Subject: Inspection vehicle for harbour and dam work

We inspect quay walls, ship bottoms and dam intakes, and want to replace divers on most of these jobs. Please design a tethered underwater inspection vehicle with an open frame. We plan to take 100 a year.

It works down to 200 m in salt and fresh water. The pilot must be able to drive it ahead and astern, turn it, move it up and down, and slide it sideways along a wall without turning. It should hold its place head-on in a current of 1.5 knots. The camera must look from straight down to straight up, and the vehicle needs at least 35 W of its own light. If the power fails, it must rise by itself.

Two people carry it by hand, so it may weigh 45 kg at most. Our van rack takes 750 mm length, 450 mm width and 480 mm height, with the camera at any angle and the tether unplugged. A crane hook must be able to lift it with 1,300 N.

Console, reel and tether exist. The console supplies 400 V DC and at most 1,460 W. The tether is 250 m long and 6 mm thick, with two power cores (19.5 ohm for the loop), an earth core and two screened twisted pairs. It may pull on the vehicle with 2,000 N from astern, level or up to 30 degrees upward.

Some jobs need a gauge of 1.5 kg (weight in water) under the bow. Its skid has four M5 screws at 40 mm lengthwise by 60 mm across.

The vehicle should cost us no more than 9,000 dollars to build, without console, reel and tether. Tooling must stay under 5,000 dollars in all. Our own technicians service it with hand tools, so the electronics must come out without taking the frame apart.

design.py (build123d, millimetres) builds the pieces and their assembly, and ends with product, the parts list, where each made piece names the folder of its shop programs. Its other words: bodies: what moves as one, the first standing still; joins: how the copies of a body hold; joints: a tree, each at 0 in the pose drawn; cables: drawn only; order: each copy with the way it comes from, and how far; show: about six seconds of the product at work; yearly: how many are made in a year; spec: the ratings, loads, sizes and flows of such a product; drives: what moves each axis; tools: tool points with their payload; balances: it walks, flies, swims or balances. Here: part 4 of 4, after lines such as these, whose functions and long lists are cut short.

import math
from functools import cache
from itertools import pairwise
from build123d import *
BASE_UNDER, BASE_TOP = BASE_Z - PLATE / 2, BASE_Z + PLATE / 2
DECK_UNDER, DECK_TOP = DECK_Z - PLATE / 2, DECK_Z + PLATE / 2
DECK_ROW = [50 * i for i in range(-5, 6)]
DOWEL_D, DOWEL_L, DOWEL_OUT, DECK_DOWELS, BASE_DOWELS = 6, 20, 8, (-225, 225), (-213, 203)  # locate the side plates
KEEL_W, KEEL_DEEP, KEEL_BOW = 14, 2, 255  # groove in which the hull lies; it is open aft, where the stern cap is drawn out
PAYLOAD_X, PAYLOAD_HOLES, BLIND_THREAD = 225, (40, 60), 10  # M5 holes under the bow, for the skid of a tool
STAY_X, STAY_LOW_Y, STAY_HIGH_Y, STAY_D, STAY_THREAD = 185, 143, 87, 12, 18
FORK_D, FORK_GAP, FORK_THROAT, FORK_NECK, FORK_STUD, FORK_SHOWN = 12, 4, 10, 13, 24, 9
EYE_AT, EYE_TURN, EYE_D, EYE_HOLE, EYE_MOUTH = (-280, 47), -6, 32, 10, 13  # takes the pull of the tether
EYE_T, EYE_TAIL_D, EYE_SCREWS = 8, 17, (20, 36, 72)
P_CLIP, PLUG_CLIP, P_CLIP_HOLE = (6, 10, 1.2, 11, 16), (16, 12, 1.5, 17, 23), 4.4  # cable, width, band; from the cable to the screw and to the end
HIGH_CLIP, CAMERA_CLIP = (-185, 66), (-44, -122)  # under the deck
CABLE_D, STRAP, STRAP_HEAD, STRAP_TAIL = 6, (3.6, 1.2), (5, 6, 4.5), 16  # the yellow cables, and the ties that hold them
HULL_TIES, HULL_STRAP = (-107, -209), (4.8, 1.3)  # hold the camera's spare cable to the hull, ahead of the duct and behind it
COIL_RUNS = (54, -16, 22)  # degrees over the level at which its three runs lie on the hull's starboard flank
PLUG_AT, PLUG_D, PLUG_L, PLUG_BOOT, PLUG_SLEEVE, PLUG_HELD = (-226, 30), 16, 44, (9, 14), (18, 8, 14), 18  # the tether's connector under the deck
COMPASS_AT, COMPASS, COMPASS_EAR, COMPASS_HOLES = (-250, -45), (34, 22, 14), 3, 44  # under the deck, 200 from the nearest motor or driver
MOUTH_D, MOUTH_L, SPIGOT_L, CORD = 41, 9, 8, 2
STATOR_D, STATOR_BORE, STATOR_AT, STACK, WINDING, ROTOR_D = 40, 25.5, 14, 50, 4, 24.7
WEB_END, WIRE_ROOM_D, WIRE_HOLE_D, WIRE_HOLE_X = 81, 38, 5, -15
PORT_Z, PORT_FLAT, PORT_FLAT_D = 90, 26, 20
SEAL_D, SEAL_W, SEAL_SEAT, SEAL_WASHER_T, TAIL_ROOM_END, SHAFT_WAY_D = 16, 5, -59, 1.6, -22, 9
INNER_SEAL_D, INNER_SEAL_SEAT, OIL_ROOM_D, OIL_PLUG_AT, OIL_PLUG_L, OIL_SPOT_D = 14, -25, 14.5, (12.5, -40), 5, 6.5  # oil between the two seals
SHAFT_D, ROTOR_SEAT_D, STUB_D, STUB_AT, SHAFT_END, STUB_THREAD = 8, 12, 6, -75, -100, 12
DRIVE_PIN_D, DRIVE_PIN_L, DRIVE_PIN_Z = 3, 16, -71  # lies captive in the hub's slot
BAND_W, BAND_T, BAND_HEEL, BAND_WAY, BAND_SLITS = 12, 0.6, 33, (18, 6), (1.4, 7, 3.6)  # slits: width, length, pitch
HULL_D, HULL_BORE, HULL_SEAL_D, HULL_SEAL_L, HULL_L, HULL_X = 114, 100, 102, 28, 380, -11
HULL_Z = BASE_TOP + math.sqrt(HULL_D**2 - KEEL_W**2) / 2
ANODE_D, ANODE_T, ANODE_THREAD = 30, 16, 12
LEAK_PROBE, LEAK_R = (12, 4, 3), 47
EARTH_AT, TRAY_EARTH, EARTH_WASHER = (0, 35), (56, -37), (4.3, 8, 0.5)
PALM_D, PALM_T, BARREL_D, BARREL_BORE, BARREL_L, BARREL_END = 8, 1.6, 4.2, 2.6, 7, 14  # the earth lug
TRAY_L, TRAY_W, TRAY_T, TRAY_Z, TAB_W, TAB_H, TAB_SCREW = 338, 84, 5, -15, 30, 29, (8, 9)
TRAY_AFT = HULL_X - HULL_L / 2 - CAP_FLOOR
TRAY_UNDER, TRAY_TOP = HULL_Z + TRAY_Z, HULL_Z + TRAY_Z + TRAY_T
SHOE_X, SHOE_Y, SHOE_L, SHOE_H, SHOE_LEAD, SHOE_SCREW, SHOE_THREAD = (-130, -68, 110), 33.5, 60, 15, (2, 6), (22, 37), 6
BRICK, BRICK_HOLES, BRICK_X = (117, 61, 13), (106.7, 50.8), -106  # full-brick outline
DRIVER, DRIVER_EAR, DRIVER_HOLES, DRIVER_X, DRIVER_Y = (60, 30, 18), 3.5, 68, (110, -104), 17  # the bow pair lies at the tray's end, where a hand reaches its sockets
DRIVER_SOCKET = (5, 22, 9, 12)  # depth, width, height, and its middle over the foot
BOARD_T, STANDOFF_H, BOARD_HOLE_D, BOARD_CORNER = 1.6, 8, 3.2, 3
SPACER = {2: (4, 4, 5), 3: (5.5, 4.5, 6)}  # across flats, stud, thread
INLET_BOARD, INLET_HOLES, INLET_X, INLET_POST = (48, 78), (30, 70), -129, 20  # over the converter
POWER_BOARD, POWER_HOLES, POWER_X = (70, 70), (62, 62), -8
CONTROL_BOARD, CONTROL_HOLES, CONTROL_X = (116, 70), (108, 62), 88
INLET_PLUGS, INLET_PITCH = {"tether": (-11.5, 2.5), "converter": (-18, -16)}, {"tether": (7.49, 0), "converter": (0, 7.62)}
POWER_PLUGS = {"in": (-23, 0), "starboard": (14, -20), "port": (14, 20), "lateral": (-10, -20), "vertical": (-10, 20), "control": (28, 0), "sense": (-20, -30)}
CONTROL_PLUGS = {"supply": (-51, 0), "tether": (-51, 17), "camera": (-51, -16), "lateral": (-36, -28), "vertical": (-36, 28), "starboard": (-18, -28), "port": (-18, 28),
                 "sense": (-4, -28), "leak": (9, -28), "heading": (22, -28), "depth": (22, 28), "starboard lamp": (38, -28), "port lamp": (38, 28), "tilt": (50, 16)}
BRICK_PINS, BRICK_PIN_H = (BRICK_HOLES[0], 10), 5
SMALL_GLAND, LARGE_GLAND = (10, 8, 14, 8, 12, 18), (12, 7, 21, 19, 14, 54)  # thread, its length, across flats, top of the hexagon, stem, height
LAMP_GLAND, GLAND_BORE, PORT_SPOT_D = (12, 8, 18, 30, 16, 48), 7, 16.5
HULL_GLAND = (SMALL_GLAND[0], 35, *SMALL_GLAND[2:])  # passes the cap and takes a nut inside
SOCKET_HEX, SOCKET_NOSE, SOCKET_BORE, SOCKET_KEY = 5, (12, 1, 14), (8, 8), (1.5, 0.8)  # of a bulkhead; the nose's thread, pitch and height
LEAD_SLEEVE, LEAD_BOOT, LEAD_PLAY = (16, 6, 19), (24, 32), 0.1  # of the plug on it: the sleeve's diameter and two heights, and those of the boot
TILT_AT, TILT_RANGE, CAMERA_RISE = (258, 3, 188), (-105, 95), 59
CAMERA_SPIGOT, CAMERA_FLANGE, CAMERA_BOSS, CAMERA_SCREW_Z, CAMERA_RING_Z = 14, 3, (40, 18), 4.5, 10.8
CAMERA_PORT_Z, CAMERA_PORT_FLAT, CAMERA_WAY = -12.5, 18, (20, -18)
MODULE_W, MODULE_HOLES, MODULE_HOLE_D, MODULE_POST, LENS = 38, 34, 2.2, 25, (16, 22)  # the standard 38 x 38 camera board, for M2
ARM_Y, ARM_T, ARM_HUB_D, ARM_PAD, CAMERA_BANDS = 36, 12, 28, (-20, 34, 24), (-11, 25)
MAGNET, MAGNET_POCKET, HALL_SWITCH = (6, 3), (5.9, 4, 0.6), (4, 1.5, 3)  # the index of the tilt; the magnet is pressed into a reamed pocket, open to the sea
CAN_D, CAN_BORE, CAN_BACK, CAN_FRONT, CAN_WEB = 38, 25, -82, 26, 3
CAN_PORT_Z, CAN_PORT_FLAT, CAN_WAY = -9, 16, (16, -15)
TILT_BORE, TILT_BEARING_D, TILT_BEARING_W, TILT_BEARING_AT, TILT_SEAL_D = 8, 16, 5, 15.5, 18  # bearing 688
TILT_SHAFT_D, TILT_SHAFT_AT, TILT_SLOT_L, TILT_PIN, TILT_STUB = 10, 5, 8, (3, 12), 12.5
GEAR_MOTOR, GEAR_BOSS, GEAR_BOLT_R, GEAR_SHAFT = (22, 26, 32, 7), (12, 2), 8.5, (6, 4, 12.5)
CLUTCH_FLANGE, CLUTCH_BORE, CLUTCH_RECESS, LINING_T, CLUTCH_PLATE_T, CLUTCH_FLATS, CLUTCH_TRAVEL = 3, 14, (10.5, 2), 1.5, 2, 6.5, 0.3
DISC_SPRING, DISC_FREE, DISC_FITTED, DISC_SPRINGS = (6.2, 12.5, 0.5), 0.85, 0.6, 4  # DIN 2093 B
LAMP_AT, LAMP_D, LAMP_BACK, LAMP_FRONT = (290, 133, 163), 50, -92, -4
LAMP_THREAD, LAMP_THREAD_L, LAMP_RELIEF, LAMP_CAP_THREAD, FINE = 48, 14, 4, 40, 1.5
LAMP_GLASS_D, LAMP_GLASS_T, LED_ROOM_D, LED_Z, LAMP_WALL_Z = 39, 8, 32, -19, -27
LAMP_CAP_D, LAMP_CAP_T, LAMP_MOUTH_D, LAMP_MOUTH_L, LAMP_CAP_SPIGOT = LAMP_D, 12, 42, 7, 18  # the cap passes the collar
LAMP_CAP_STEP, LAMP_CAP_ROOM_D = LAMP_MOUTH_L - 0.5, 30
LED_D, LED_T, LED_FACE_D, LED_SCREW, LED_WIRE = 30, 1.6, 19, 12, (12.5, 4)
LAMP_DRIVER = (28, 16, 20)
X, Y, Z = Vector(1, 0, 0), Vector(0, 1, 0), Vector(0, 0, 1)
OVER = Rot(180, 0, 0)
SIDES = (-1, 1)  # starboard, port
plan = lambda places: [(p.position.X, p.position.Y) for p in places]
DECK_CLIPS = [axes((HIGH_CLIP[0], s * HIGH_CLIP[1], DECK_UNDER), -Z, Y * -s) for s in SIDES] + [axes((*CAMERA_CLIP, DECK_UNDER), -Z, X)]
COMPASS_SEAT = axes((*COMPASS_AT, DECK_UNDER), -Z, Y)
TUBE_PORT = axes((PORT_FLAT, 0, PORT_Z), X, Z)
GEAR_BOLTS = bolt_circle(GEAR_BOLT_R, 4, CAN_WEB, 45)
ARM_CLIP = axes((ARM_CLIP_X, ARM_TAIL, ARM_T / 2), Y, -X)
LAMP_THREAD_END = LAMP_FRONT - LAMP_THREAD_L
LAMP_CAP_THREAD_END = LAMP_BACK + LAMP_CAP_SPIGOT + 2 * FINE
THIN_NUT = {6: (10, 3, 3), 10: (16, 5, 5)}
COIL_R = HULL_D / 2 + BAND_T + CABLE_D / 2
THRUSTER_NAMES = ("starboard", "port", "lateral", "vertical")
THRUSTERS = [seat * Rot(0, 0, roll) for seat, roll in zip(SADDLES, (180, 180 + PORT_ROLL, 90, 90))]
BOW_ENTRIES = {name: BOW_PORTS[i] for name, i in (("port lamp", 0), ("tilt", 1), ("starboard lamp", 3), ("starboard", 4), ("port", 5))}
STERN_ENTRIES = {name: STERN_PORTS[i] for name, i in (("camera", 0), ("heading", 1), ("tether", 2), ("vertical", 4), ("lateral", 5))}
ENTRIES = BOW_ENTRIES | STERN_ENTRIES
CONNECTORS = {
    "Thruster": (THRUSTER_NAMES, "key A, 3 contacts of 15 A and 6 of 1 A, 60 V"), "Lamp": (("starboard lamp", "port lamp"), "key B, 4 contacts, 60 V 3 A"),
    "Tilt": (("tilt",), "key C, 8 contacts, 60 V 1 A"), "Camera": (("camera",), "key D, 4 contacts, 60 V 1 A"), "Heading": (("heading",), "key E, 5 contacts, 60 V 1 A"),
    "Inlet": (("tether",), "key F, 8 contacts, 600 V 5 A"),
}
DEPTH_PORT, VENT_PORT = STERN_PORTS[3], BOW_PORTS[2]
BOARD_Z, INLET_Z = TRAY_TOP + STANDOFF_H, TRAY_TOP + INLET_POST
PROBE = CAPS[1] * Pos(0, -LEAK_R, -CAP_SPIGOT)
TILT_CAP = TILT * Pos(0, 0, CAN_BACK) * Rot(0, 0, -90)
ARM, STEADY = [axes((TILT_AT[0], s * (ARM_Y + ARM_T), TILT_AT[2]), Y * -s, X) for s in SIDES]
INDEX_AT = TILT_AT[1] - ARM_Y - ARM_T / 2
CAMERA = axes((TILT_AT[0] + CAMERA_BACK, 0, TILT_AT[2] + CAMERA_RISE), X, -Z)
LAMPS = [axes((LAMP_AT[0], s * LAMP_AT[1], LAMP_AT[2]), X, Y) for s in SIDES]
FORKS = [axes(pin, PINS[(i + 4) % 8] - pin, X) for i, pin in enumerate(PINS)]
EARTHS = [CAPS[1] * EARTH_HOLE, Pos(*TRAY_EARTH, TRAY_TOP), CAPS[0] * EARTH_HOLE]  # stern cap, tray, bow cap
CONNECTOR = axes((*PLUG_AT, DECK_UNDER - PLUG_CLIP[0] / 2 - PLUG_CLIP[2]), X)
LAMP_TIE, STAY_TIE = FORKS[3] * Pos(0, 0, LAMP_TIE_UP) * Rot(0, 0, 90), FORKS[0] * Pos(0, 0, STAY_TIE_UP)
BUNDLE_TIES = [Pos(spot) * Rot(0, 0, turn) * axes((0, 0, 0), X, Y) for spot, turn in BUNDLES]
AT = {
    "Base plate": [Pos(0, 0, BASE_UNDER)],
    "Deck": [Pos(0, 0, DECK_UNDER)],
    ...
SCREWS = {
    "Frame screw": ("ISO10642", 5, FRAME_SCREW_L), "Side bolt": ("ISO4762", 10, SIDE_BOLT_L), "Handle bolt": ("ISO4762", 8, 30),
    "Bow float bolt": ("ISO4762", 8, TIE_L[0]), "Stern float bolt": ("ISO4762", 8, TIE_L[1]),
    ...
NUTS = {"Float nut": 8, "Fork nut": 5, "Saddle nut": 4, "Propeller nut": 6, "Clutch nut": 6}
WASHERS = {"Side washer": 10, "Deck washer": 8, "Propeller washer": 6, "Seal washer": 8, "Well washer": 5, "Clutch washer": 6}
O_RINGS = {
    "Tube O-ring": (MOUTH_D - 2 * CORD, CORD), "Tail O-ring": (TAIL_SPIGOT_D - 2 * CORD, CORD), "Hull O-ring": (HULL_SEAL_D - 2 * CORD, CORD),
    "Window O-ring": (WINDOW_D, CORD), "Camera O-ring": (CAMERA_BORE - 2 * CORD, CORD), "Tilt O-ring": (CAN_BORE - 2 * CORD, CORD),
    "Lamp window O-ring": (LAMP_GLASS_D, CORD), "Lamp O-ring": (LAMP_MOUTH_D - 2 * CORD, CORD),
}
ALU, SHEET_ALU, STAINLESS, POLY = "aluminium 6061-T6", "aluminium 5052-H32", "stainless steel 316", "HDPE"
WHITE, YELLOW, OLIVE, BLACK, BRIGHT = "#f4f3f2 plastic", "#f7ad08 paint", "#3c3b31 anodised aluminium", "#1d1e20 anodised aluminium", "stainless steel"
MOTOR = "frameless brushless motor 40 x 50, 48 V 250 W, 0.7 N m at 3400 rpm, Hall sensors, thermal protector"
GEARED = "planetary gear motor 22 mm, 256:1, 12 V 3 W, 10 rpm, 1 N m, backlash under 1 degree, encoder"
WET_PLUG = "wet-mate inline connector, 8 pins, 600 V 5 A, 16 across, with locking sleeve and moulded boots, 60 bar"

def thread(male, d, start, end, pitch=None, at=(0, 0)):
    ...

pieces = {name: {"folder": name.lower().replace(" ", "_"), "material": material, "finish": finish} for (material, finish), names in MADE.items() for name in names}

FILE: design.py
pieces["Lamp body"]["threads"] = [thread(True, LAMP_THREAD, LAMP_FRONT, LAMP_THREAD_END, FINE), thread(False, LAMP_CAP_THREAD, LAMP_BACK + LAMP_MOUTH_L, LAMP_CAP_THREAD_END, FINE)]
pieces["Lamp bezel"]["threads"] = [thread(False, LAMP_THREAD, LAMP_FRONT - LAMP_RELIEF, LAMP_THREAD_END - 2, FINE)]
pieces["Lamp cap"]["threads"] = [thread(True, LAMP_CAP_THREAD, LAMP_CAP_STEP + LAMP_RELIEF, LAMP_CAP_SPIGOT, FINE), thread(False, LAMP_GLAND[0], -LAMP_CAP_T, 0)]

a4 = lambda name, **more: {"bought": name, "material": STAINLESS, "finish": BRIGHT, **more}
unit = lambda name, finish, grams, **more: {"bought": name, "finish": finish, "grams": grams, **more}
entry = lambda name, size: a4(name, threads=[thread(True, size[0], 0, -size[1])])
spacer = lambda d, height: {"bought": f"brass board spacer M{d}, {height} long, with a stud of {SPACER[d][1]}", "material": "brass C360", "finish": "brass",
                            "threads": [thread(True, d, 0, -SPACER[d][1]), thread(False, d, height, height - SPACER[d][2])]}
fork = lambda hand: a4(f"rigging fork with {hand}-hand M6 stud, 5 mm pin, A4", threads=[thread(True, 6, FORK_NECK, FORK_NECK + FORK_STUD)])
seal = lambda d, outside, kind: unit(f"pressure shaft seal {d} x {outside} x {SEAL_W}, {kind}", "black rubber", 2, material="rubber FKM")
pieces |= {name: a4(f"{kind} M{d}x{length}") for name, (kind, d, length) in SCREWS.items()}
pieces |= {name: a4(f"ISO10511 M{d}") for name, d in NUTS.items()}
pieces |= {name: a4(f"ISO7089 M{d}") for name, d in WASHERS.items()}
pieces |= {name: {"bought": f"ORING {bore}x{cord}", "material": "rubber NBR", "finish": "black rubber"} for name, (bore, cord) in O_RINGS.items()}
pieces |= {name: a4(f"worm-drive band clamp {BAND_W} mm, {size}, A4", flexible=True)
           for name, size in (("Drive band", "50 to 70"), ("Upper band", "50 to 70"), ("Well band", "50 to 70"), ("Camera band", "70 to 90"), ("Hull band", "120 to 140"), ("Bow hull band", "120 to 140"))}
pieces |= {name: unit(f"cable tie {STRAP[0]} x 140, nylon, 180 N", WHITE, 0.5, material="PA6", flexible=True) for name in ("Lamp tie", "Stay tie", "Bundle tie")}
pieces |= {name: unit(f"cable tie {HULL_STRAP[0]} x 430, nylon, 220 N", finish, 2.8, material="PA6", flexible=True) for name, finish in (("Duct tie", "black plastic"), ("Fairing tie", WHITE))}
pieces |= {name: unit("nylon P-clip 6 mm, 10 wide, M4, black", "black plastic", 0.65, material="PA6", flexible=True) for name in ("Cable clip", "Arm clip")}
for kind, (_, contacts) in CONNECTORS.items():
    sleeve = lambda male: thread(male, SOCKET_NOSE[0], SOCKET_NOSE[2], LEAD_SLEEVE[1], SOCKET_NOSE[1])
    pieces[f"{kind} bulkhead"] = a4(f"subsea bulkhead connector M10 with face O-ring and potted leads, 60 bar, {contacts}", threads=[thread(True, HULL_GLAND[0], 0, -HULL_GLAND[1]), sleeve(True)])
    pieces[f"{kind} plug"] = unit(f"subsea cable plug with O-ring, locking sleeve and moulded boot, 60 bar, {contacts}", "black plastic", 8, threads=[sleeve(False)])
pieces |= {
    "Float washer": a4("fender washer 8.4 x 30 x 1.5, A4"),
    "Well guard": a4("wire finger guard, 114 across, A4"),
    "Frame dowel": a4(f"ISO2338 {DOWEL_D}x{DOWEL_L}"),
    "Fork end": fork("right"),
    "Left fork end": fork("left"),
    "Stay nut": a4("ISO4035 M6"),
    "Left stay nut": a4("thin nut M6, left-hand, A4", threads=[thread(False, 6, 0, THIN_NUT[6][2])]),
    "Tether inlet": unit(WET_PLUG, "black rubber", 14),
    "Tether plug": unit(WET_PLUG, "black rubber", 18),
    "Connector clip": unit("nylon P-clip 16 mm, 12 wide, M4, black", "black plastic", 2, material="PA6", flexible=True),

    "Heading sensor": unit("attitude and heading sensor with compass, gyro and accelerometer, I2C, 3.3 V, potted, with cable gland, 60 bar", "black plastic", 20),
    "Earth washer": a4("serrated lock washer DIN 6798 A 4.3, A4"),
    "Earth lug": unit("bare ring terminal 2.5 mm2, M4", "tin", 1, material="copper"),
    "Tilt washer": a4("small washer ISO 7092 10.5 x 18 x 1.6, A4"),
    "Motor stator": unit(MOTOR, "copper", 270),
    "Motor rotor": unit(MOTOR, "steel", 145),
    "Shaft bearing inner": {"bought": "BEARING 6900"},
    "Shaft bearing outer": {"bought": "BEARING 6900"},
    "Shaft seal": seal(SHAFT_D, SEAL_D, "sprung PTFE lip in an FKM case, 30 bar at 2 m/s"),
    "Inner seal": seal(SHAFT_D, INNER_SEAL_D, "sprung PTFE lip in an FKM case, 30 bar at 2 m/s"),
    "Oil plug": a4(f"sealing screw M3 x {OIL_PLUG_L}, button head with an FKM O-ring under it, 30 bar, A4", threads=[thread(True, 3, 0, -OIL_PLUG_L)]),
    "Drive pin": a4(f"ISO2338 {DRIVE_PIN_D}x{DRIVE_PIN_L}"),
    "Thruster penetrator": entry("potted cable penetrator M12 x 1.5 with face O-ring, 60 bar", LARGE_GLAND) | {"finish": "#55564c steel"},
    "Penetrator": entry("potted cable penetrator M10 with face O-ring, 60 bar", SMALL_GLAND),
    "Lamp penetrator": entry("cable gland M12 x 1.5 with cap nut and face O-ring, 60 bar", LAMP_GLAND) | {"finish": "#55564c steel"},
    "Depth sensor": entry("depth sensor 30 bar, I2C, 3.3 V, in an M10 bulkhead with face O-ring", HULL_GLAND),
    "Vent plug": entry("vent and vacuum-test plug M10 with face O-ring, 30 bar", HULL_GLAND),
    "Penetrator nut": a4("ISO4035 M10"),
    "Anode": unit(f"zinc button anode {ANODE_D} x {ANODE_T} for M6", "zinc", 75, material="zinc"),
    "Leak probe": unit("leak probe, two contacts under a sponge, self-adhesive, 3.3 V", "black plastic", 0.3),
    "Wedge washer": a4("heavy washer DIN 7349 4.3 x 12 x 1.6, A4"),
    "Converter": unit("isolated DC-DC converter, full brick with thermal pad, 200 to 425 V in, 48 V 25 A out, 1200 W", "black plastic", 240),
    "Motor driver": unit("brushless motor driver 48 V 15 A, potted, Hall inputs, PWM and enable, current limit", "#27408b anodised aluminium", 70),
    "Board standoff": spacer(3, STANDOFF_H),
    "Inlet standoff": spacer(3, INLET_POST),
    "Module standoff": spacer(2, MODULE_POST),
    "Camera module": unit("colour board camera 38 x 38, 700 TV lines, 0.01 lux, 12 V 1.5 W, M12 lens", "black plastic", 22),
    "Tilt motor": unit(GEARED, "steel", 105, threads=[thread(False, 2.5, 0, -4, at=spot) for spot in plan(GEAR_BOLTS)]),
    "Tilt motor shaft": unit(GEARED, "steel", 2),
    "Tilt bearing inner": {"bought": "BEARING 688"},
    "Tilt bearing outer": {"bought": "BEARING 688"},
    "Tilt seal": seal(TILT_SHAFT_D, TILT_SEAL_D, "sprung lip, FKM, 30 bar"),
    "Clutch lining": unit(f"friction washer {CLUTCH_BORE} x {ARM_HUB_D} x {LINING_T}, woven, for wet running", "brown plastic", 1, material="phenolic laminate"),
    "Clutch spring": unit(f"disc spring DIN 2093 B, 12.5 x 6.2 x 0.5, {DISC_FREE} high when free, 293 N, stainless", BRIGHT, 0.36, material="stainless spring steel 301", flexible=True),
    "Index magnet": unit(f"samarium-cobalt disc magnet {MAGNET[0]} x {MAGNET[1]}, Sm2Co17, for sea water", "steel", 0.7),
    "Index switch": unit("Hall switch, flat TO-92S, 3.3 V, 3 mT", "black plastic", 0.1),
    "Arm pin": unit(f"slotted spring pin ISO 8752 {TILT_PIN[0]} x {TILT_PIN[1]}, stainless", BRIGHT, 0.4, material="stainless spring steel 301", flexible=True),
    "LED": unit("white COB LED 20 W 36 V on an aluminium board with thermal pad, 30 across", "#f2c418 plastic", 4),
    "Lamp driver": unit("constant-current LED driver module, 48 V in, 550 mA, PWM dimming", "black plastic", 14),
}


def every(*names):
    return [f"{name}-{i + 1}" for name in names for i in range(len(AT[name]))]


def share(i, hosts, *names):
    """The copies that belong to the i-th of so many like units."""
    return [copy for name in names for k, copy in enumerate(every(name)) if k * hosts // len(AT[name]) == i]


def where(copy):
    name, _, number = copy.rpartition("-")
    return AT[name][int(number) - 1]


way_of = lambda place: place.z_axis.direction
PROPELLERS = ["Right propeller-1", "Left propeller-1", "Left propeller-2", "Right propeller-2"]
ROTOR = ("Propeller shaft", "Motor rotor", "Shaft bearing inner", "Drive pin", "Propeller washer", "Propeller nut")
CAMERA_PENETRATOR, TILT_PENETRATOR = every("Penetrator")
CLUTCH = ("Clutch hub", "Arm pin", "Clutch lining", "Clutch plate", "Clutch spring", "Clutch washer", "Clutch nut")
bodies = {"frame": ["Base plate-1"]}
bodies |= {f"{name} rotor": share(i, 4, *ROTOR) + [PROPELLERS[i]] for i, name in enumerate(THRUSTER_NAMES)}
bodies["camera"] = [CAMERA_PENETRATOR] + every(
    "Camera body", "Camera window", "Window O-ring", "Camera bezel", "Bezel screw", "Camera cap", "Camera O-ring", "Camera screw", "Module standoff", "Camera module", "Module screw",
    "Camera arm", "Arm clip", "Arm clip screw", "Camera steady", "Index magnet", "Camera band", "Tilt shaft", "Tilt sleeve", "Tilt motor shaft", "Tilt bearing inner", *CLUTCH)


def joined(kind, first, second, hosts=1):
    return [[a, b, kind] for i in range(hosts) for a in share(i, hosts, first) for b in share(i, hosts, second)]


SADDLE_COPIES = [[copy] for copy in every("Drive saddle", "Lateral saddle")] + [every("Vertical saddle")]
BAND_COPIES, HULL_BAND_COPIES = every("Drive band", "Upper band", "Well band"), every("Hull band", "Bow hull band")
# Stators, rotors, the tilt coupling with its sleeve and the tilt bearings' outer rings are set in retaining compound, the float's inserts and the index switch in epoxy, the lamp drivers in thermal adhesive.
# Dry screws in metal take thread locker, wet ones jointing paste, those of the earth and the tray lock washers, and those in the plates are gripped by the plastic; no join says so
joins = [
    *joined("glue", "Float insert", "Float"), *joined("glue", "Tilt sleeve", "Tilt shaft"), *joined("glue", "Tilt motor shaft", "Tilt shaft"), *joined("glue", "Tilt bearing outer", "Tilt head"),
    *joined("glue", "Motor stator", "Thruster tube", 4), *joined("glue", "Motor rotor", "Propeller shaft", 4), *joined("glue", "Lamp driver", "Lamp body", 2),
    *joined("press", "Index magnet", "Camera steady"), *joined("glue", "Index switch", "Tilt can"), ["Leak probe-1", "Hull cap-2", "glue"],
    *joined("press", "Shaft bearing inner", "Propeller shaft", 4), *joined("press", "Shaft seal", "Tail cone", 4), *joined("press", "Inner seal", "Tail cone", 4),
    *[[aft, seat, "press"] for aft, seat in zip(every("Shaft bearing outer")[1::2], every("Bearing ring"))],
    *joined("press", "Tilt bearing inner", "Tilt shaft"), *joined("press", "Tilt seal", "Tilt head"),
    *joined("press", "Arm pin", "Tilt shaft"), *joined("press", "Arm pin", "Clutch hub"),
    *[[band, held, "clamp"] for k, band in enumerate(BAND_COPIES) for held in (f"Thruster tube-{k // 2 + 1}", *SADDLE_COPIES[k // 2])],
    *[[band, held, "clamp"] for band in HULL_BAND_COPIES for held in ("Hull tube-1", "Base plate-1")],
    *joined("clamp", "Camera band", "Camera body"), *joined("clamp", "Camera band", "Camera arm"), *joined("clamp", "Camera band", "Camera steady"),
    *joined("clamp", "Tilt hanger", "Tilt can"), *joined("clamp", "Tilt strap", "Tilt can"), *joined("clamp", "Lamp collar", "Lamp body", 2),
    *joined("clamp", "Connector clip", "Tether inlet"), ["Lamp tie-1", "Stay-4", "tie"], ["Stay tie-1", "Stay-1", "tie"],
    ["Duct tie-1", "Hull tube-1", "tie"], ["Fairing tie-1", "Hull fairing-2", "tie"],
]


# Order of assembly
def put(copies, way=None, travel=40):
    copies = [copies] if isinstance(copies, str) else copies
    return [{"put": copies, "from": [round(v, 4) for v in way], "travel": travel} if way else {"put": copies}]


def driven(copies, travel=30):
    """Copies that each come along their own axis."""
    ways = {}
    for copy in copies:
        ways.setdefault(tuple(round(v, 4) + 0 for v in way_of(where(copy))), []).append(copy)
    return [step for way, alike in ways.items() for step in put(alike, way, travel)]


def sideways(copies, travel, rise=0):
    """Bolts and nuts that are brought in from the side, over the sill if they rise."""
    return [{"put": [copy], "path": [list(way_of(where(copy)) * travel), *[[0, 0, rise]] * (rise > 0), [0, math.copysign(80, where(copy).position.Y), 0]]} for copy in copies]


def built(name, steps, way=None, travel=40):
    return [{"group": name, "steps": steps}] + put("@" + name, way, travel)


def wrapped(copies, how="opened"):
    return [{"put": [copy], "in_place": how} for copy in copies]


def stacked(copies, way, travel):
    return [step for copy in copies for step in put(copy, way, travel)]


def sealed(name, piece, rings, way, travel=30, then=()):
    """A spigot takes its O-rings and what else it carries, then goes into its bore."""
    return built(name, put(piece) + [step for ring in rings for step in put(ring, -way, travel)] + list(then), way, travel)


def thruster_steps(i):
    """The aft bearing is pressed home against a drift on the shaft's fore end, before the nose goes on; the tail is filled with oil through its plug."""
    name, nose, its = THRUSTER_NAMES[i], way_of(THRUSTERS[i]), lambda *names: share(i, 4, *names)
    fore, aft = map(list, zip(its("Shaft bearing inner"), its("Shaft bearing outer")))
    seals = stacked(its("Inner seal", "Seal washer", "Shaft seal"), -nose, 45)
    return [
        *put(its("Thruster tube")), *put(its("Motor stator"), -nose, 80),
        *built(f"{name} armature", put(its("Propeller shaft")) + put(its("Motor rotor"), nose, 70) + put(fore, nose, 15), -nose, 90),
        *sealed(f"{name} bearing ring", its("Bearing ring"), its("Tube O-ring")[:1], -nose, 115), *put(aft, -nose, 110),
        *sealed(f"{name} tail", its("Tail cone"), its("Tail O-ring"), -nose, 105, seals), *driven(its("Tail screw", "Oil plug", "Thruster penetrator")),
        *sealed(f"{name} nose", its("Nose cone"), its("Tube O-ring")[1:], nose), *driven(its("Nose screw")),
        *put(its("Duct spider"), -nose, 45), *driven(its("Spider screw"), 12), *driven(its("Drive pin"), 20), *put(PROPELLERS[i], -nose),
        *driven(its("Propeller washer")), *driven(its("Propeller nut")), *put(its("Duct"), -nose, 50), *driven(its("Duct screw"), 15),
    ]


def stay_steps(i):
    hands = zip((i, i + 4), share(i, 4, "Fork end", "Left fork end"), share(i, 4, "Stay nut", "Left stay nut"))
    ends = [step for k, end, lock in hands for step in built(f"fork {k + 1}", put(end) + driven([lock]), -way_of(FORKS[k]), 25)]
    return built(f"stay {i + 1}", put(f"Stay-{i + 1}") + ends, -way_of(FORKS[i]), 30)


def saddle_steps(i):
    its = lambda *names: share(i, 2, *names)
    return built(f"saddle {i + 1}", put(its("Drive saddle")) + put(its("Saddle angle")[:1], -Y) + put(its("Saddle angle")[1:], Y) + driven(its("Saddle bolt"), 35) + driven(its("Saddle nut"), 15), Z)


def lamp_steps(i):
    its = lambda *names: share(i, 2, *names)
    return built(f"lamp {i + 1}", [
        *put(its("Lamp body")), *put(its("LED"), X), *driven(its("LED screw")), *put(its("Lamp window"), X), *put(its("Lamp window O-ring"), X), *put(its("Lamp bezel"), X),
        *put(its("Lamp driver"), -X, 75), *put(its("Lamp collar"), -X, 50), *sealed(f"lamp cap {i + 1}", its("Lamp cap"), its("Lamp O-ring"), -X),
        *driven(its("Lamp penetrator")), *driven(its("Pinch screw"))], X, 200)


def earth_steps(k):
    return stacked([f"Earth washer-{k}", f"Earth lug-{k}"], way_of(EARTHS[k - 1]), 30) + driven([f"Earth screw-{k}"])


def connectors(half, entries=ENTRIES):
    return [f"{kind} {half}-{k}" for kind, (names, _) in CONNECTORS.items() for k, name in enumerate(names, 1) if name in entries]


# The hull is wired, shut and leak-tested by itself: its leads end at the bulkheads. Each unit comes with its cable, which ends in a plug.
hull_steps = [
    *put("Hull tube-1"),
    *sealed("stern cap", "Hull cap-2", share(1, 2, "Hull O-ring"), -X, HULL_L, [
        *driven(connectors("bulkhead", STERN_ENTRIES) + ["Depth sensor-1"], 40), *driven(share(1, 2, "Penetrator nut")), *earth_steps(1), *put("Leak probe-1", X),
        *put("Electronics tray-1", X), *driven(every("Earth washer")[len(EARTHS):], 20), *driven(every("Tray screw"), 20), *put(every("Heat shoe"), -Z), *driven(every("Shoe screw")),
        *put(every("Motor driver"), -Z), *driven(every("Driver screw")), *put("Converter-1", Z), *driven(every("Converter screw")), *put("Tray yoke-1", Z), *driven(every("Yoke screw"), 40),
        *stacked(every("Tray wedge", "Wedge washer", "Wedge screw"), X, 40), *earth_steps(2),
        *driven(every("Board standoff", "Inlet standoff")), *put(every("Inlet board", "Power board", "Control board"), Z), *driven(every("Board screw"))]),
    *sealed("bow cap", "Hull cap-1", share(0, 2, "Hull O-ring"), X, 40, driven(connectors("bulkhead", BOW_ENTRIES) + ["Vent plug-1"], 40) + driven(share(0, 2, "Penetrator nut")) + earth_steps(3)),
    *driven(every("Hull screw")), *driven(every("Anode")), *driven(every("Anode screw")),
]
camera_steps = [
    *put("Camera body-1"), *put("Camera window-1", X), *put("Window O-ring-1", X), *put("Camera bezel-1", X), *driven(every("Bezel screw")),
    *sealed("camera cap", "Camera cap-1", ["Camera O-ring-1"], -X, 80, driven([CAMERA_PENETRATOR]) + driven(every("Module standoff")) + put("Camera module-1", X) + driven(every("Module screw"))),
    *driven(every("Camera screw")),
]
TILT_BEARINGS = [step for k in (2, 1) for step in put([f"Tilt bearing inner-{k}", f"Tilt bearing outer-{k}"], Y, 30)]
tilt_steps = [
    *put("Tilt can-1"), *put("Index switch-1", Y, 60), *put(every("Tilt motor", "Tilt motor shaft"), Y, 100), *driven(every("Motor screw"), 35),
    *sealed("tilt head", "Tilt head-1", ["Tilt O-ring-1"], -Y, 30, built("tilt spindle", put("Tilt shaft-1") + TILT_BEARINGS + put("Tilt sleeve-1", Y), -Y)
            + stacked(every("Tilt washer", "Tilt seal"), -Y, 45)),
    *driven(every("Head screw")), *sealed("tilt cap", "Tilt cap-1", ["Tilt O-ring-2"], Y, 30, driven([TILT_PENETRATOR])), *driven(every("Tilt cap screw")),
    *built("steady", put("Camera steady-1") + driven(every("Index magnet"), 10), -Y, 130), *put("Clutch hub-1", -Y), *driven(every("Arm pin")),
    *stacked(["Clutch lining-1", "Camera arm-1", "Clutch lining-2"] + every(*CLUTCH[3:]), -Y, 35),
    *built("camera head", camera_steps, X, 100), *wrapped(every("Camera band")), *driven(every("Arm clip")), *driven(every("Arm clip screw")),
]
upper_steps = [
    *put("Deck-1"), *driven(share(1, 2, "Frame dowel") + every("Weight stud")), *put(share(1, 2, "Stay foot") + every("Cable clip", "Heading sensor"), -Z),
    *built("connector", put(every("Tether inlet", "Tether plug")) + wrapped(["Connector clip-1"]), -Z), *driven(share(1, 2, "Foot screw") + every("Clip screw")),
    *[step for i in range(4) for step in stay_steps(i)],
    *driven(share(1, 2, "Fork bolt")), *driven(share(1, 2, "Fork nut")),
    *put(every("Vertical saddle"), Z), *driven(every("Well washer")), *driven(every("Well screw"), 40), *built("vertical thruster", thruster_steps(3), Z, 160), *wrapped(BAND_COPIES[6:]),
    *lamp_steps(0), *lamp_steps(1), *driven(every("Collar screw")),
    *put(every("Lateral saddle", "Tilt hanger"), -Z), *driven(every("Deck screw")), *built("tilt drive", tilt_steps, -Z, 100), *put("Tilt strap-1", -Z), *driven(every("Strap screw"), 40),
    *built("float", put("Float-1") + driven(every("Float insert")), Z, 170), *put(every("Float washer"), Z, 60), *driven(every("Bow float bolt", "Stern float bolt"), 200),
    *put("Well guard-1", Z), *built("handle", put("Lifting handle-1") + put(every("Guard clip"), -Z, 180) + driven(every("Clip grub"), 15), Z, 180),
    *driven(every("Deck washer")), *sideways(every("Float nut")[:2], 15), *driven(["Float nut-3"]),
    *driven(every("Handle bolt")), *built("lateral thruster", thruster_steps(2), -Z, 60), *wrapped(BAND_COPIES[4:6]),
]
STARBOARD_SCREWS, PORT_SCREWS = [share(i, 2, "Frame screw") for i in range(2)]
# The port plate, pinned and screwed to the base, locates and carries the deck; then each stay is swung onto its foot, pinned, and turned tight once the frame is shut.
# No cable joins the upper works to the hull until both are in place. Then the camera's spare length is threaded round between hull and duct, and each plug
# is passed through the slot of its fairing, which is held 50 off its seat (at the bow, over the end of the groove), and screwed home.
# For service the fairings and plugs come off, and the tray is free.
order = [
    {"group": "upper works", "steps": upper_steps}, *[{"group": f"{name} thruster", "steps": thruster_steps(i)} for i, name in enumerate(THRUSTER_NAMES[:2])], {"group": "hull", "steps": hull_steps},
    *put("Base plate-1"), *driven(share(0, 2, "Frame dowel")), *put("Keel plate-1", -Z), *driven(every("Keel screw")),
    *put(share(0, 2, "Stay foot") + every("Corner post", "Trim weight", "Tether eye"), Z), *saddle_steps(0), *saddle_steps(1),
    *driven(share(0, 2, "Foot screw") + every("Post screw", "Angle screw", "Weight screw", "Eye screw"), 35),
    *put("@hull", Z, 80), *wrapped(HULL_BAND_COPIES), *put("@starboard thruster", Z, 80), *put("@port thruster", Z, 80), *wrapped(BAND_COPIES[:4]),
    *put("Port plate-1", Y), *driven(PORT_SCREWS[len(DECK_ROW):], 40),
    {"put": ["@upper works"], "path": [[0, -DOWEL_OUT - 2, 0], [0, 0, 420]]}, *driven(PORT_SCREWS[:len(DECK_ROW)], 40),
    *sideways(share(0, 2, "Fork bolt"), 22, 25), *sideways(share(0, 2, "Fork nut"), 15, 25),
    *driven(connectors("plug"), 15), {"put": ["Hull fairing-1"], "path": [[30, 0, 0], [0, 0, KEEL_DEEP], [20, 0, 0]]}, *driven(["Hull fairing-2"], 50),
    *driven(every("Fairing screw")), *wrapped(every("Duct tie", "Fairing tie"), "tied"),
    *put("Starboard plate-1", -Y), *driven(STARBOARD_SCREWS, 40), *driven(every("Side washer")), *driven(every("Side bolt"), 45), *wrapped(every("Lamp tie", "Stay tie", "Bundle tie"), "tied"),
]


# Cables
def laid(corners, body="frame"):
    """Points and directions of a line whose corners are rounded as widely as its legs allow."""
    spots = [Vector(corner) for corner in corners]
    ways = [(b - a).normalized() for a, b in pairwise(spots)]
    turns = [0, *[math.tan(math.radians(u.get_angle(v)) / 2) for u, v in pairwise(ways)], 0]
    radii = [(b - a).length / (s + t + 1e-9) for (a, b), (s, t) in zip(pairwise(spots), pairwise(turns))]
    through = [(spots[0], ways[0])]
    for k, (before, after) in enumerate(pairwise(ways), 1):
        reach = 0.97 * turns[k] * min(radii[k - 1], radii[k])
        through += [(spots[k] - before * reach, before), (spots[k] + after * reach, after)] if turns[k] > 1e-3 else []
    through.append((spots[-1], ways[-1]))
    return [[body, [round(v, 2) for v in spot], [round(v, 4) for v in way]] for spot, way in through]


def cable(d, finish, corners, body="frame"):
    return {"d": d, "finish": finish, "through": laid(corners, body)}


seen = lambda place, *spots: [(place * Pos(spot)).position for spot in spots]


def clipped(clip, way):
    """The straight of a cable that passes through a clip."""
    middle, = seen(clip, (0, 0, P_CLIP[0] / 2 + P_CLIP[2]))
    return [middle + way * i * (P_CLIP[1] / 2 + 1) for i in SIDES]


def coil():
    """The camera's spare length: three straight runs on the hull's flank, from tie to tie, so that none of it can hang in the duct's mouth."""
    on = lambda x, angle, lift=0: (x, -(COIL_R + lift) * math.cos(math.radians(angle)), HULL_Z + (COIL_R + lift) * math.sin(math.radians(angle)))
    (top, low, middle), (fore, aft) = COIL_RUNS, [x + s * HULL_STRAP[0] / 2 for x, s in zip(HULL_TIES, (1, -1))]
    run = lambda angle: [on(fore, angle), on(aft, angle)]
    return [on(fore + 40, top), *run(top), on(aft - 22, top), on(aft - 24, middle - 8, 20), on(aft - 26, low), *run(low)[::-1],
            on(fore + 26, low), on(fore + 26, middle, 11), *run(middle), on(aft - 13, middle)]


def leaving(entry, inside, height, beyond):
    """A cable's way out through a penetrator: its end inside, the penetrator's tip, and the first corner."""
    return seen(entry, (0, 0, -inside), (0, 0, height), (0, 0, height + beyond))


def to_hull(name, beyond=19):
    """A cable's last corner, in the fairing, and its way into the boot of its plug."""
    return leaving(ENTRIES[name], -LEAD_BOOT[0], LEAD_BOOT[1], beyond)[::-1]


def thruster_cable(i, beyond, corners, fairing):
    return cable(CABLE_D, JACKET, leaving(THRUSTERS[i] * TUBE_PORT, LARGE_GLAND[1], LARGE_GLAND[5], beyond) + corners + to_hull(THRUSTER_NAMES[i], fairing))


def from_lamp(i, beyond):
    return leaving(AT["Lamp penetrator"][i], LAMP_WALL_Z - LAMP_DRIVER[2] - LAMP_BACK + LAMP_CAP_T, LAMP_GLAND[5], beyond)


def plug(name, plugs, x, height, board_z=BOARD_Z, aside=(0, 0)):
    """Up from a socket on one of the boards."""
    return [(x + plugs[name][0] + aside[0], plugs[name][1] + aside[1], z) for z in (board_z + BOARD_T, height)]


def forward(start, lane, name):
    """From the stern, beside the inlet board's parts and the wedge, to a socket of the control board."""
    down = control_plug(name, WIRE_TOP)[::-1]
    return start + [(x, lane, WIRE_TOP) for x in (TRAY_AFT + 30, down[0][0] - 20)] + down


def tied(tie, aside, way=1):
    """The straight of a cable that passes through a tie."""
    return seen(tie, *[(aside, 0, i * way * STRAP[0]) for i in SIDES])


def over_duct(i):
    """Through a clip under the deck, high over a drive thruster, and down to the stern."""
    s, high = SIDES[i], clipped(DECK_CLIPS[i], -X)
    return [high[0] + X * 40, *high, high[1] - X * 36, (-275, s * 89, 141), (-275, s * 87, 98)]


def round_tray(start, *corners):
    """Over the edge of the tray and down its side."""
    x, y, high = start[-1]
    return start + [(x, math.copysign(WIRE_WAY_Y, y), z) for z in (high, TRAY_UNDER + 1.5, WIRE_LOW + 4.5)] + list(corners)


JACKET, BRAID, RED, DARK, GREY = "#f2c012 rubber", "#d9741f rubber", "red rubber", "black rubber", "grey rubber"
EARTH_CORE, LUG_AXIS, LUG_BEND, SOCKET_FLOOR = "#7fb800 rubber", EARTH_WASHER[2] + BARREL_D / 2, BARREL_END + 7, DRIVER[0] / 2 - DRIVER_SOCKET[0]
WIRE_WAY_Y, WIRE_LOW, WIRE_HIGH, WIRE_TOP, WIRE_OVER = 45, 53, 103, 110, 120  # where the leads run in the hull
THROAT, SPLICE = (-326, 36, 22), (-344, 30, 11)  # where the braided grip forms its loop, and where the tether enters it
power_plug = lambda name, height=WIRE_HIGH: plug(name, POWER_PLUGS, POWER_X, height)
control_plug = lambda name, height=WIRE_HIGH: plug(name, CONTROL_PLUGS, CONTROL_X, height)
inlet_plug = lambda name, s: plug(name, INLET_PLUGS, INLET_X, WIRE_OVER, INLET_Z, [s * step / 2 for step in INLET_PITCH[name]])
inboard = lambda entry, depth=10: seen(entry, (0, 0, -HULL_GLAND[1]), (0, 0, -HULL_GLAND[1] - depth))
from_lug = lambda k, *more: seen(EARTHS[k], *[(x, 0, z) for x, z in ((BARREL_END - 2, LUG_AXIS), (BARREL_END, LUG_AXIS), (LUG_BEND, LUG_AXIS), *more)])
booted = lambda half, beyond: leaving(half, PLUG_BOOT[1] - PLUG_L, PLUG_L, beyond)
brick_pin = lambda end, s, rise: [(BRICK_X + end * BRICK_PINS[0] / 2, s * BRICK_PINS[1] / 2, TRAY_TOP + BRICK[2] + BRICK_PIN_H + z) for z in (0, rise)]
driver_end = lambda i, off=0: DRIVER_X[i // 2] + (SOCKET_FLOOR + off) * (1 if i > 1 else -1)
CAMERA_ENTRY, TILT_ENTRY = AT["Penetrator"]
ON_ARM = clipped(ARM * ARM_CLIP, -Y)  # the camera's cable goes down behind the tilt can, forward under it, and out through the arm's clip
CAMERA_LEAD = leaving(CAMERA_ENTRY, SMALL_GLAND[1], SMALL_GLAND[5], CAMERA_ENTRY.position.Z - SMALL_GLAND[5] - ON_ARM[0].Z) + [(ON_ARM[0].X, 0, ON_ARM[0].Z), *ON_ARM]
CLIP_Z, BESIDE_MOTOR = DECK_UNDER - P_CLIP[0] / 2 - P_CLIP[2], CAN_BORE / 2 - 0.9
INDEX_LEAD = [(CAN_WAY[0] / 2, CAN_PORT_Z), (5, CAN_PORT_Z), (5, SPIGOT_L + 2), (BESIDE_MOTOR, SPIGOT_L + 7), (BESIDE_MOTOR, INDEX_AT - CAN_BACK - HALL_SWITCH[2] / 2)]

# Rails
#   400 V, 3.7 A: from the console, down two cores of 0.5 mm2, through the tether's connector and the inlet board (5 A fuse, surge clamp, diode, 94 uF)
#     to the converter. The diode keeps the capacitors' charge from the connector's pins, which are dead as soon as the plug is drawn.
#     A tether of 250 m is a loop of 19.5 ohm: of 1460 W, 1200 W arrive at 329 V. The console holds the insulation monitor and the
#     latching stop button, which opens the tether's contactor and so cuts all drives; on a longer tether it lowers the limit of the 48 V rail to keep 3.7 A.
#   Earth: the tether's core ends on a screw of its own in the stern cap. The tray is bonded to that cap by two screws with serrated washers in bare threads,
#     the tube to the tray by the wedge and the shoes in its bare bore, and the bow cap by a lead. A zinc anode on each cap protects the hull, and the other
#     housings through their cables' screens.
#   48 V, 23 A of the converter's 25, isolated: to the power board, which has a shunt, a fuse for each driver (10 A) and one for the control board (3 A, slow).
#   12 V, 0.5 A and 3.3 V, 0.2 A: from regulators on the control board, behind a diode and 220 uF, which bridge a dip of 40 ms.
# Loads
#   Four thrusters, 5.9 A each at rated load, and 13 A in the windings at peak, which is for starting and reversing: a 15 A driver each under the tray;
#     one yellow cable each has three phases and the Hall sensors. Each driver takes speed, direction and enable from the control board. This reads the
#     shunt and the thermistor of the power board, eases all speeds above 23 A or 70 C, and drops enable above 25 A or when the link is lost.
#   Tilt motor, 12 V 0.25 A, limited to 0.32 A, its encoder and the index switch: bridge and inputs on the control board, by the tilt cable.
#     The encoder takes its zero whenever the magnet passes the switch, with the camera level; so a slip of the clutch is made good.
#   Camera, 12 V 0.13 A: by the camera cable; a differential driver on the control board sends the video up a pair of the tether. The other pair is the RS-485 link;
#     the pairs' screen is the reference of both, and the console isolates them and makes good the tether's loss at high frequencies.
#   Two lamps, 48 V 0.45 A each: a driver in each lamp, dimmed from the control board, by the lamp cables. Each has a fast 1 A fuse there, so a flooded lamp stops nothing else.
#   Depth sensor and heading sensor: I2C of the control board. Leak probe: an input of the control board. No brakes and no fans.
# Plugs: on the hull and on the boards, two sockets are alike only where their pins are alike too.
# Inside the housings a bundle is drawn as one lead, without its plug and the slack that lets a cap come off
cables = [
    thruster_cable(0, 34, [(-24, -146, 192), (-18, -149, 105), (8, -150, 52), (40, -146, 30), *tied(BUNDLE_TIES[1], CABLE_D), (104, -146, 28), (134, -126, 29), *tied(BUNDLE_TIES[0], CABLE_D),
                           (204, -96, 30), (232, -92, 92), (246, -56, 80)], 19),
    thruster_cable(1, 30, [(-25, 66, 186), (-30, 73, 67), (105, 76, 67), (128, 135, 32), (196, 108, 30), (232, 92, 92), (241, 58, 78)], 22),
    thruster_cable(2, 70, over_duct(0), 21),
    thruster_cable(3, 44, over_duct(1), 21),
    cable(CABLE_D, JACKET, from_lamp(0, 36) + [(102, -146, 62), (140, -148, 38), (188, -112, 48), (226, -92, 104), (245, -60, 88)] + to_hull("starboard lamp")),
    cable(CABLE_D, JACKET, from_lamp(1, 22) + [(116, 158, 124), *seen(LAMP_TIE, ((STAY_D + CABLE_D) / 2, 0, 26)), *tied(LAMP_TIE, (STAY_D + CABLE_D) / 2, -1),
                                              *seen(LAMP_TIE, ((STAY_D + CABLE_D) / 2, 0, -26)), (240, 130, 62), (246, 96, 84)] + to_hull("port lamp")),
    cable(CABLE_D, JACKET, leaving(TILT_ENTRY, SMALL_GLAND[1], SMALL_GLAND[5], 26) + [(202, 114, 120), (197, 84, 98), (246, 42, 91)] + to_hull("tilt", 18)),
    {"d": CABLE_D, "finish": JACKET, "through": laid(CAMERA_LEAD, "camera") + laid([
        (235, -83, 154), (219, -88, 130), (250, -103, 112), (225, -102, 53), (206, -104, 30), *tied(BUNDLE_TIES[0], 0, -1), (136, -132.5, 30), (104, -152, 34), *tied(BUNDLE_TIES[1], 0, -1), (40, -152, 30), (8, -158, 56),
        (-16, -159, 108), (CAMERA_CLIP[0], -156, CLIP_Z), *clipped(DECK_CLIPS[2], Y), (CAMERA_CLIP[0], -90, CLIP_Z), (-50, -76, 148), *coil(), (-244, -70, 89), (-268, -68, 83)] + to_hull("camera"))},
    cable(CABLE_D, JACKET, leaving(COMPASS_SEAT, -COMPASS[2], COMPASS[2] + PLUG_BOOT[1], 30) + [(-292, -90, 130), (-289, -74, 56)] + to_hull("heading", 25)),
    cable(CABLE_D, JACKET, booted(CONNECTOR, 28) + [(-154, 44, 156), (-292, 77, 140), (-288, 72, 58)] + to_hull("tether", 25)),
    cable(CABLE_D, JACKET, booted(CONNECTOR * OVER, 36) + [(-366, -8, 178), (-392, 8, 118), (-340, 62, 74), (-300, 48, 40), SPLICE]),
    cable(12, BRAID, [THROAT, SPLICE, (-370, 19, 6), (-440, -12, 6)]),
    cable(4, BRAID, [THROAT, *[(EYE_AT[0] - 1.5, EYE_AT[1], BASE_TOP + EYE_T / 2 + s * 22) for s in SIDES], THROAT]),
    cable(2, EARTH_CORE, from_lug(0, (LUG_BEND, 18)) + inboard(STERN_ENTRIES["tether"])[::-1]),
    cable(2, EARTH_CORE, from_lug(1) + [(x, -TRAY_W / 2, TRAY_TOP + z) for x, z in ((SHOE_X[2] - 15, 6), (TRAY_AFT + TRAY_L, 6), (TRAY_AFT + TRAY_L, 24))] + from_lug(2, (LUG_BEND, 18))[::-1]),
    *[cable(1.6, colour, inboard(STERN_ENTRIES["tether"]) + [(TRAY_AFT + 28, INLET_PLUGS["tether"][1] + s, WIRE_OVER)] + inlet_plug("tether", s)[::-1]) for s, colour in zip(SIDES, (DARK, RED))],
    *[cable(1.6, colour, inlet_plug("converter", s) + brick_pin(-1, s, 32)[::-1]) for s, colour in zip(SIDES, (DARK, RED))],
    *[cable(3.5, colour, brick_pin(1, s, 15) + [(x, s * 3.6, z) for x, _, z in power_plug("in")[::-1]]) for s, colour in zip(SIDES, (DARK, RED))],
    cable(2.5, RED, power_plug("control") + control_plug("supply")[::-1]),
    cable(2, GREY, power_plug("sense", WIRE_HIGH + 4) + control_plug("sense", WIRE_HIGH + 4)[::-1]),
    cable(2.5, GREY, forward(inboard(STERN_ENTRIES["tether"]), 31, "tether")),
    cable(2.5, GREY, forward(inboard(STERN_ENTRIES["camera"]), -28, "camera")),
    cable(2, GREY, forward(inboard(STERN_ENTRIES["heading"]), -31, "heading")),
    cable(2, GREY, forward(inboard(DEPTH_PORT), 34, "depth")),
    cable(1.4, GREY, forward(seen(PROBE, *[(x, y, -2) for x, y in ((LEAK_PROBE[0] / 2, 0), (24, 6), (24, 40))]), -34, "leak")),
    cable(2.5, GREY, inboard(BOW_ENTRIES["tilt"])[:1] + control_plug("tilt", BOW_ENTRIES["tilt"].position.Z)[::-1]),
    cable(2.5, GREY, seen(CAMERA, (CAMERA_WAY[0] / 2, 0, CAMERA_PORT_Z), (0, 0, CAMERA_PORT_Z), (0, 0, CAMERA_SPIGOT + MODULE_POST - 5)), "camera"),
    *[cable(2, colour, seen(TILT_CAP, (CAN_WAY[0] / 2, y, CAN_PORT_Z), (0, y, CAN_PORT_Z), (0, y, -CAN_BACK - sum(GEAR_MOTOR[1:])))) for y, colour in ((-1.2, RED), (1.2, GREY))],

    *[cable(0.8, colour, seen(TILT_CAP, *[(r, y, z) for r, z in INDEX_LEAD])) for y, colour in ((-1.27, RED), (0, DARK), (1.27, GREY))],
]
for i, name in enumerate(THRUSTER_NAMES):
    s, fed, told = SIDES[i % 2], power_plug(name), control_plug(name, WIRE_HIGH - 4)
    signal = [(driver_end(i, off), s * (DRIVER_Y + 7), WIRE_LOW) for off in (15, 0)]
    cables += [
        cable(3, RED, seen(THRUSTERS[i], (PORT_FLAT - LARGE_GLAND[1], 0, PORT_Z), *[(WIRE_HOLE_X, 0, z) for z in (PORT_Z, WEB_END - 2, STATOR_AT + STACK + WINDING)])),
        cable(5, DARK, inboard(ENTRIES[name], abs(inboard(ENTRIES[name])[0].X - DRIVER_X[i // 2]) - SOCKET_FLOOR)),
        cable(3.5, RED, round_tray(fed, (fed[0][0], s * DRIVER_Y, WIRE_LOW), (driver_end(i), s * DRIVER_Y, WIRE_LOW))),
        cable(2, GREY, round_tray(told, *[(told[0][0], s * 32, WIRE_LOW - 5), (driver_end(i, 40), s * 32, WIRE_LOW - 5)] * (i > 1), *signal)),
    ]
for s, lamp, name in zip(SIDES, LAMPS, ("starboard lamp", "port lamp")):
    lead_z = LAMP_WALL_Z - LAMP_DRIVER[2] / 2
    cables += [
        cable(2.5, GREY, inboard(BOW_ENTRIES[name], 8) + [(CONTROL_X + 62, CONTROL_PLUGS[name][1], WIRE_HIGH)] + control_plug(name)[::-1]),
        *[cable(1.4, colour, seen(lamp, (x, LAMP_DRIVER[1] / 2, lead_z), (x, LED_WIRE[0], lead_z), (x, LED_WIRE[0], LED_Z + LED_T))) for x, colour in ((-1, DARK), (1, RED))],
    ]

spin = lambda *turns: {f"{name} propeller": 360 * n for name, n in zip(THRUSTER_NAMES, turns)}
product = {
    "name": "Inspection ROV",
    "yearly": 100,
    "pieces": pieces,
    "bodies": bodies,
    "joins": joins,
    "joints": [{"name": f"{name} propeller", "type": "hinge", "on": "frame", "moves": f"{name} rotor", "at": list(place.position), "axis": [round(v) for v in way_of(place)]}
               for name, place in zip(THRUSTER_NAMES, THRUSTERS)]
    + [{"name": "camera tilt", "type": "hinge", "on": "frame", "moves": "camera", "at": TILT_AT, "axis": [0, -1, 0], "range": TILT_RANGE}],
    "drives": [{"joint": f"{name} propeller", "by": share(i, 4, "Motor stator", "Motor rotor"), "rated": 0.7, "peak": 1.5, "speed": 3400 * 6} for i, name in enumerate(THRUSTER_NAMES)]
    + [{"joint": "camera tilt", "by": ["Tilt motor-1", "Tilt motor shaft-1"], "rated": 1, "peak": 1.3, "speed": 60}],
    "tools": [{"on": "Base plate-1", "at": [PAYLOAD_X, 0, BASE_UNDER], "payload_kg": 1.5}],  # on the four holes under the bow, in place of two trim weights
    "balances": True,  # it swims
    "cables": cables,
    "order": order,
    "show": [
        {"light": True, "move": spin(0, 0, 0, 3) | {"camera tilt": -60}, "seconds": 1.5},
        {"move": spin(4, -4, 0, 3) | {"camera tilt": -100}, "seconds": 1.5},
        {"move": spin(6, -2, 4, 3) | {"camera tilt": 70}, "seconds": 2.5},
        {"move": spin(8, -4, 4, 0) | {"camera tilt": 0}, "seconds": 1.5},
    ],
    "spec": {
        "grams": 40000,
        "volts": 400, "watts": 1460, "ip": 68,  # to 200 m: 20 bar from outside
        "loads": [{"on": "Lifting handle-1", "newtons": 1300, "way": [0, 0, 1]}, *[{"on": "Tether eye-1", "newtons": 2000, "way": way, "at": [*EYE_AT, BASE_TOP + EYE_T / 2]} for way in ([-1, 0, 0], [-0.87, 0, 0.5])]],
    },
}
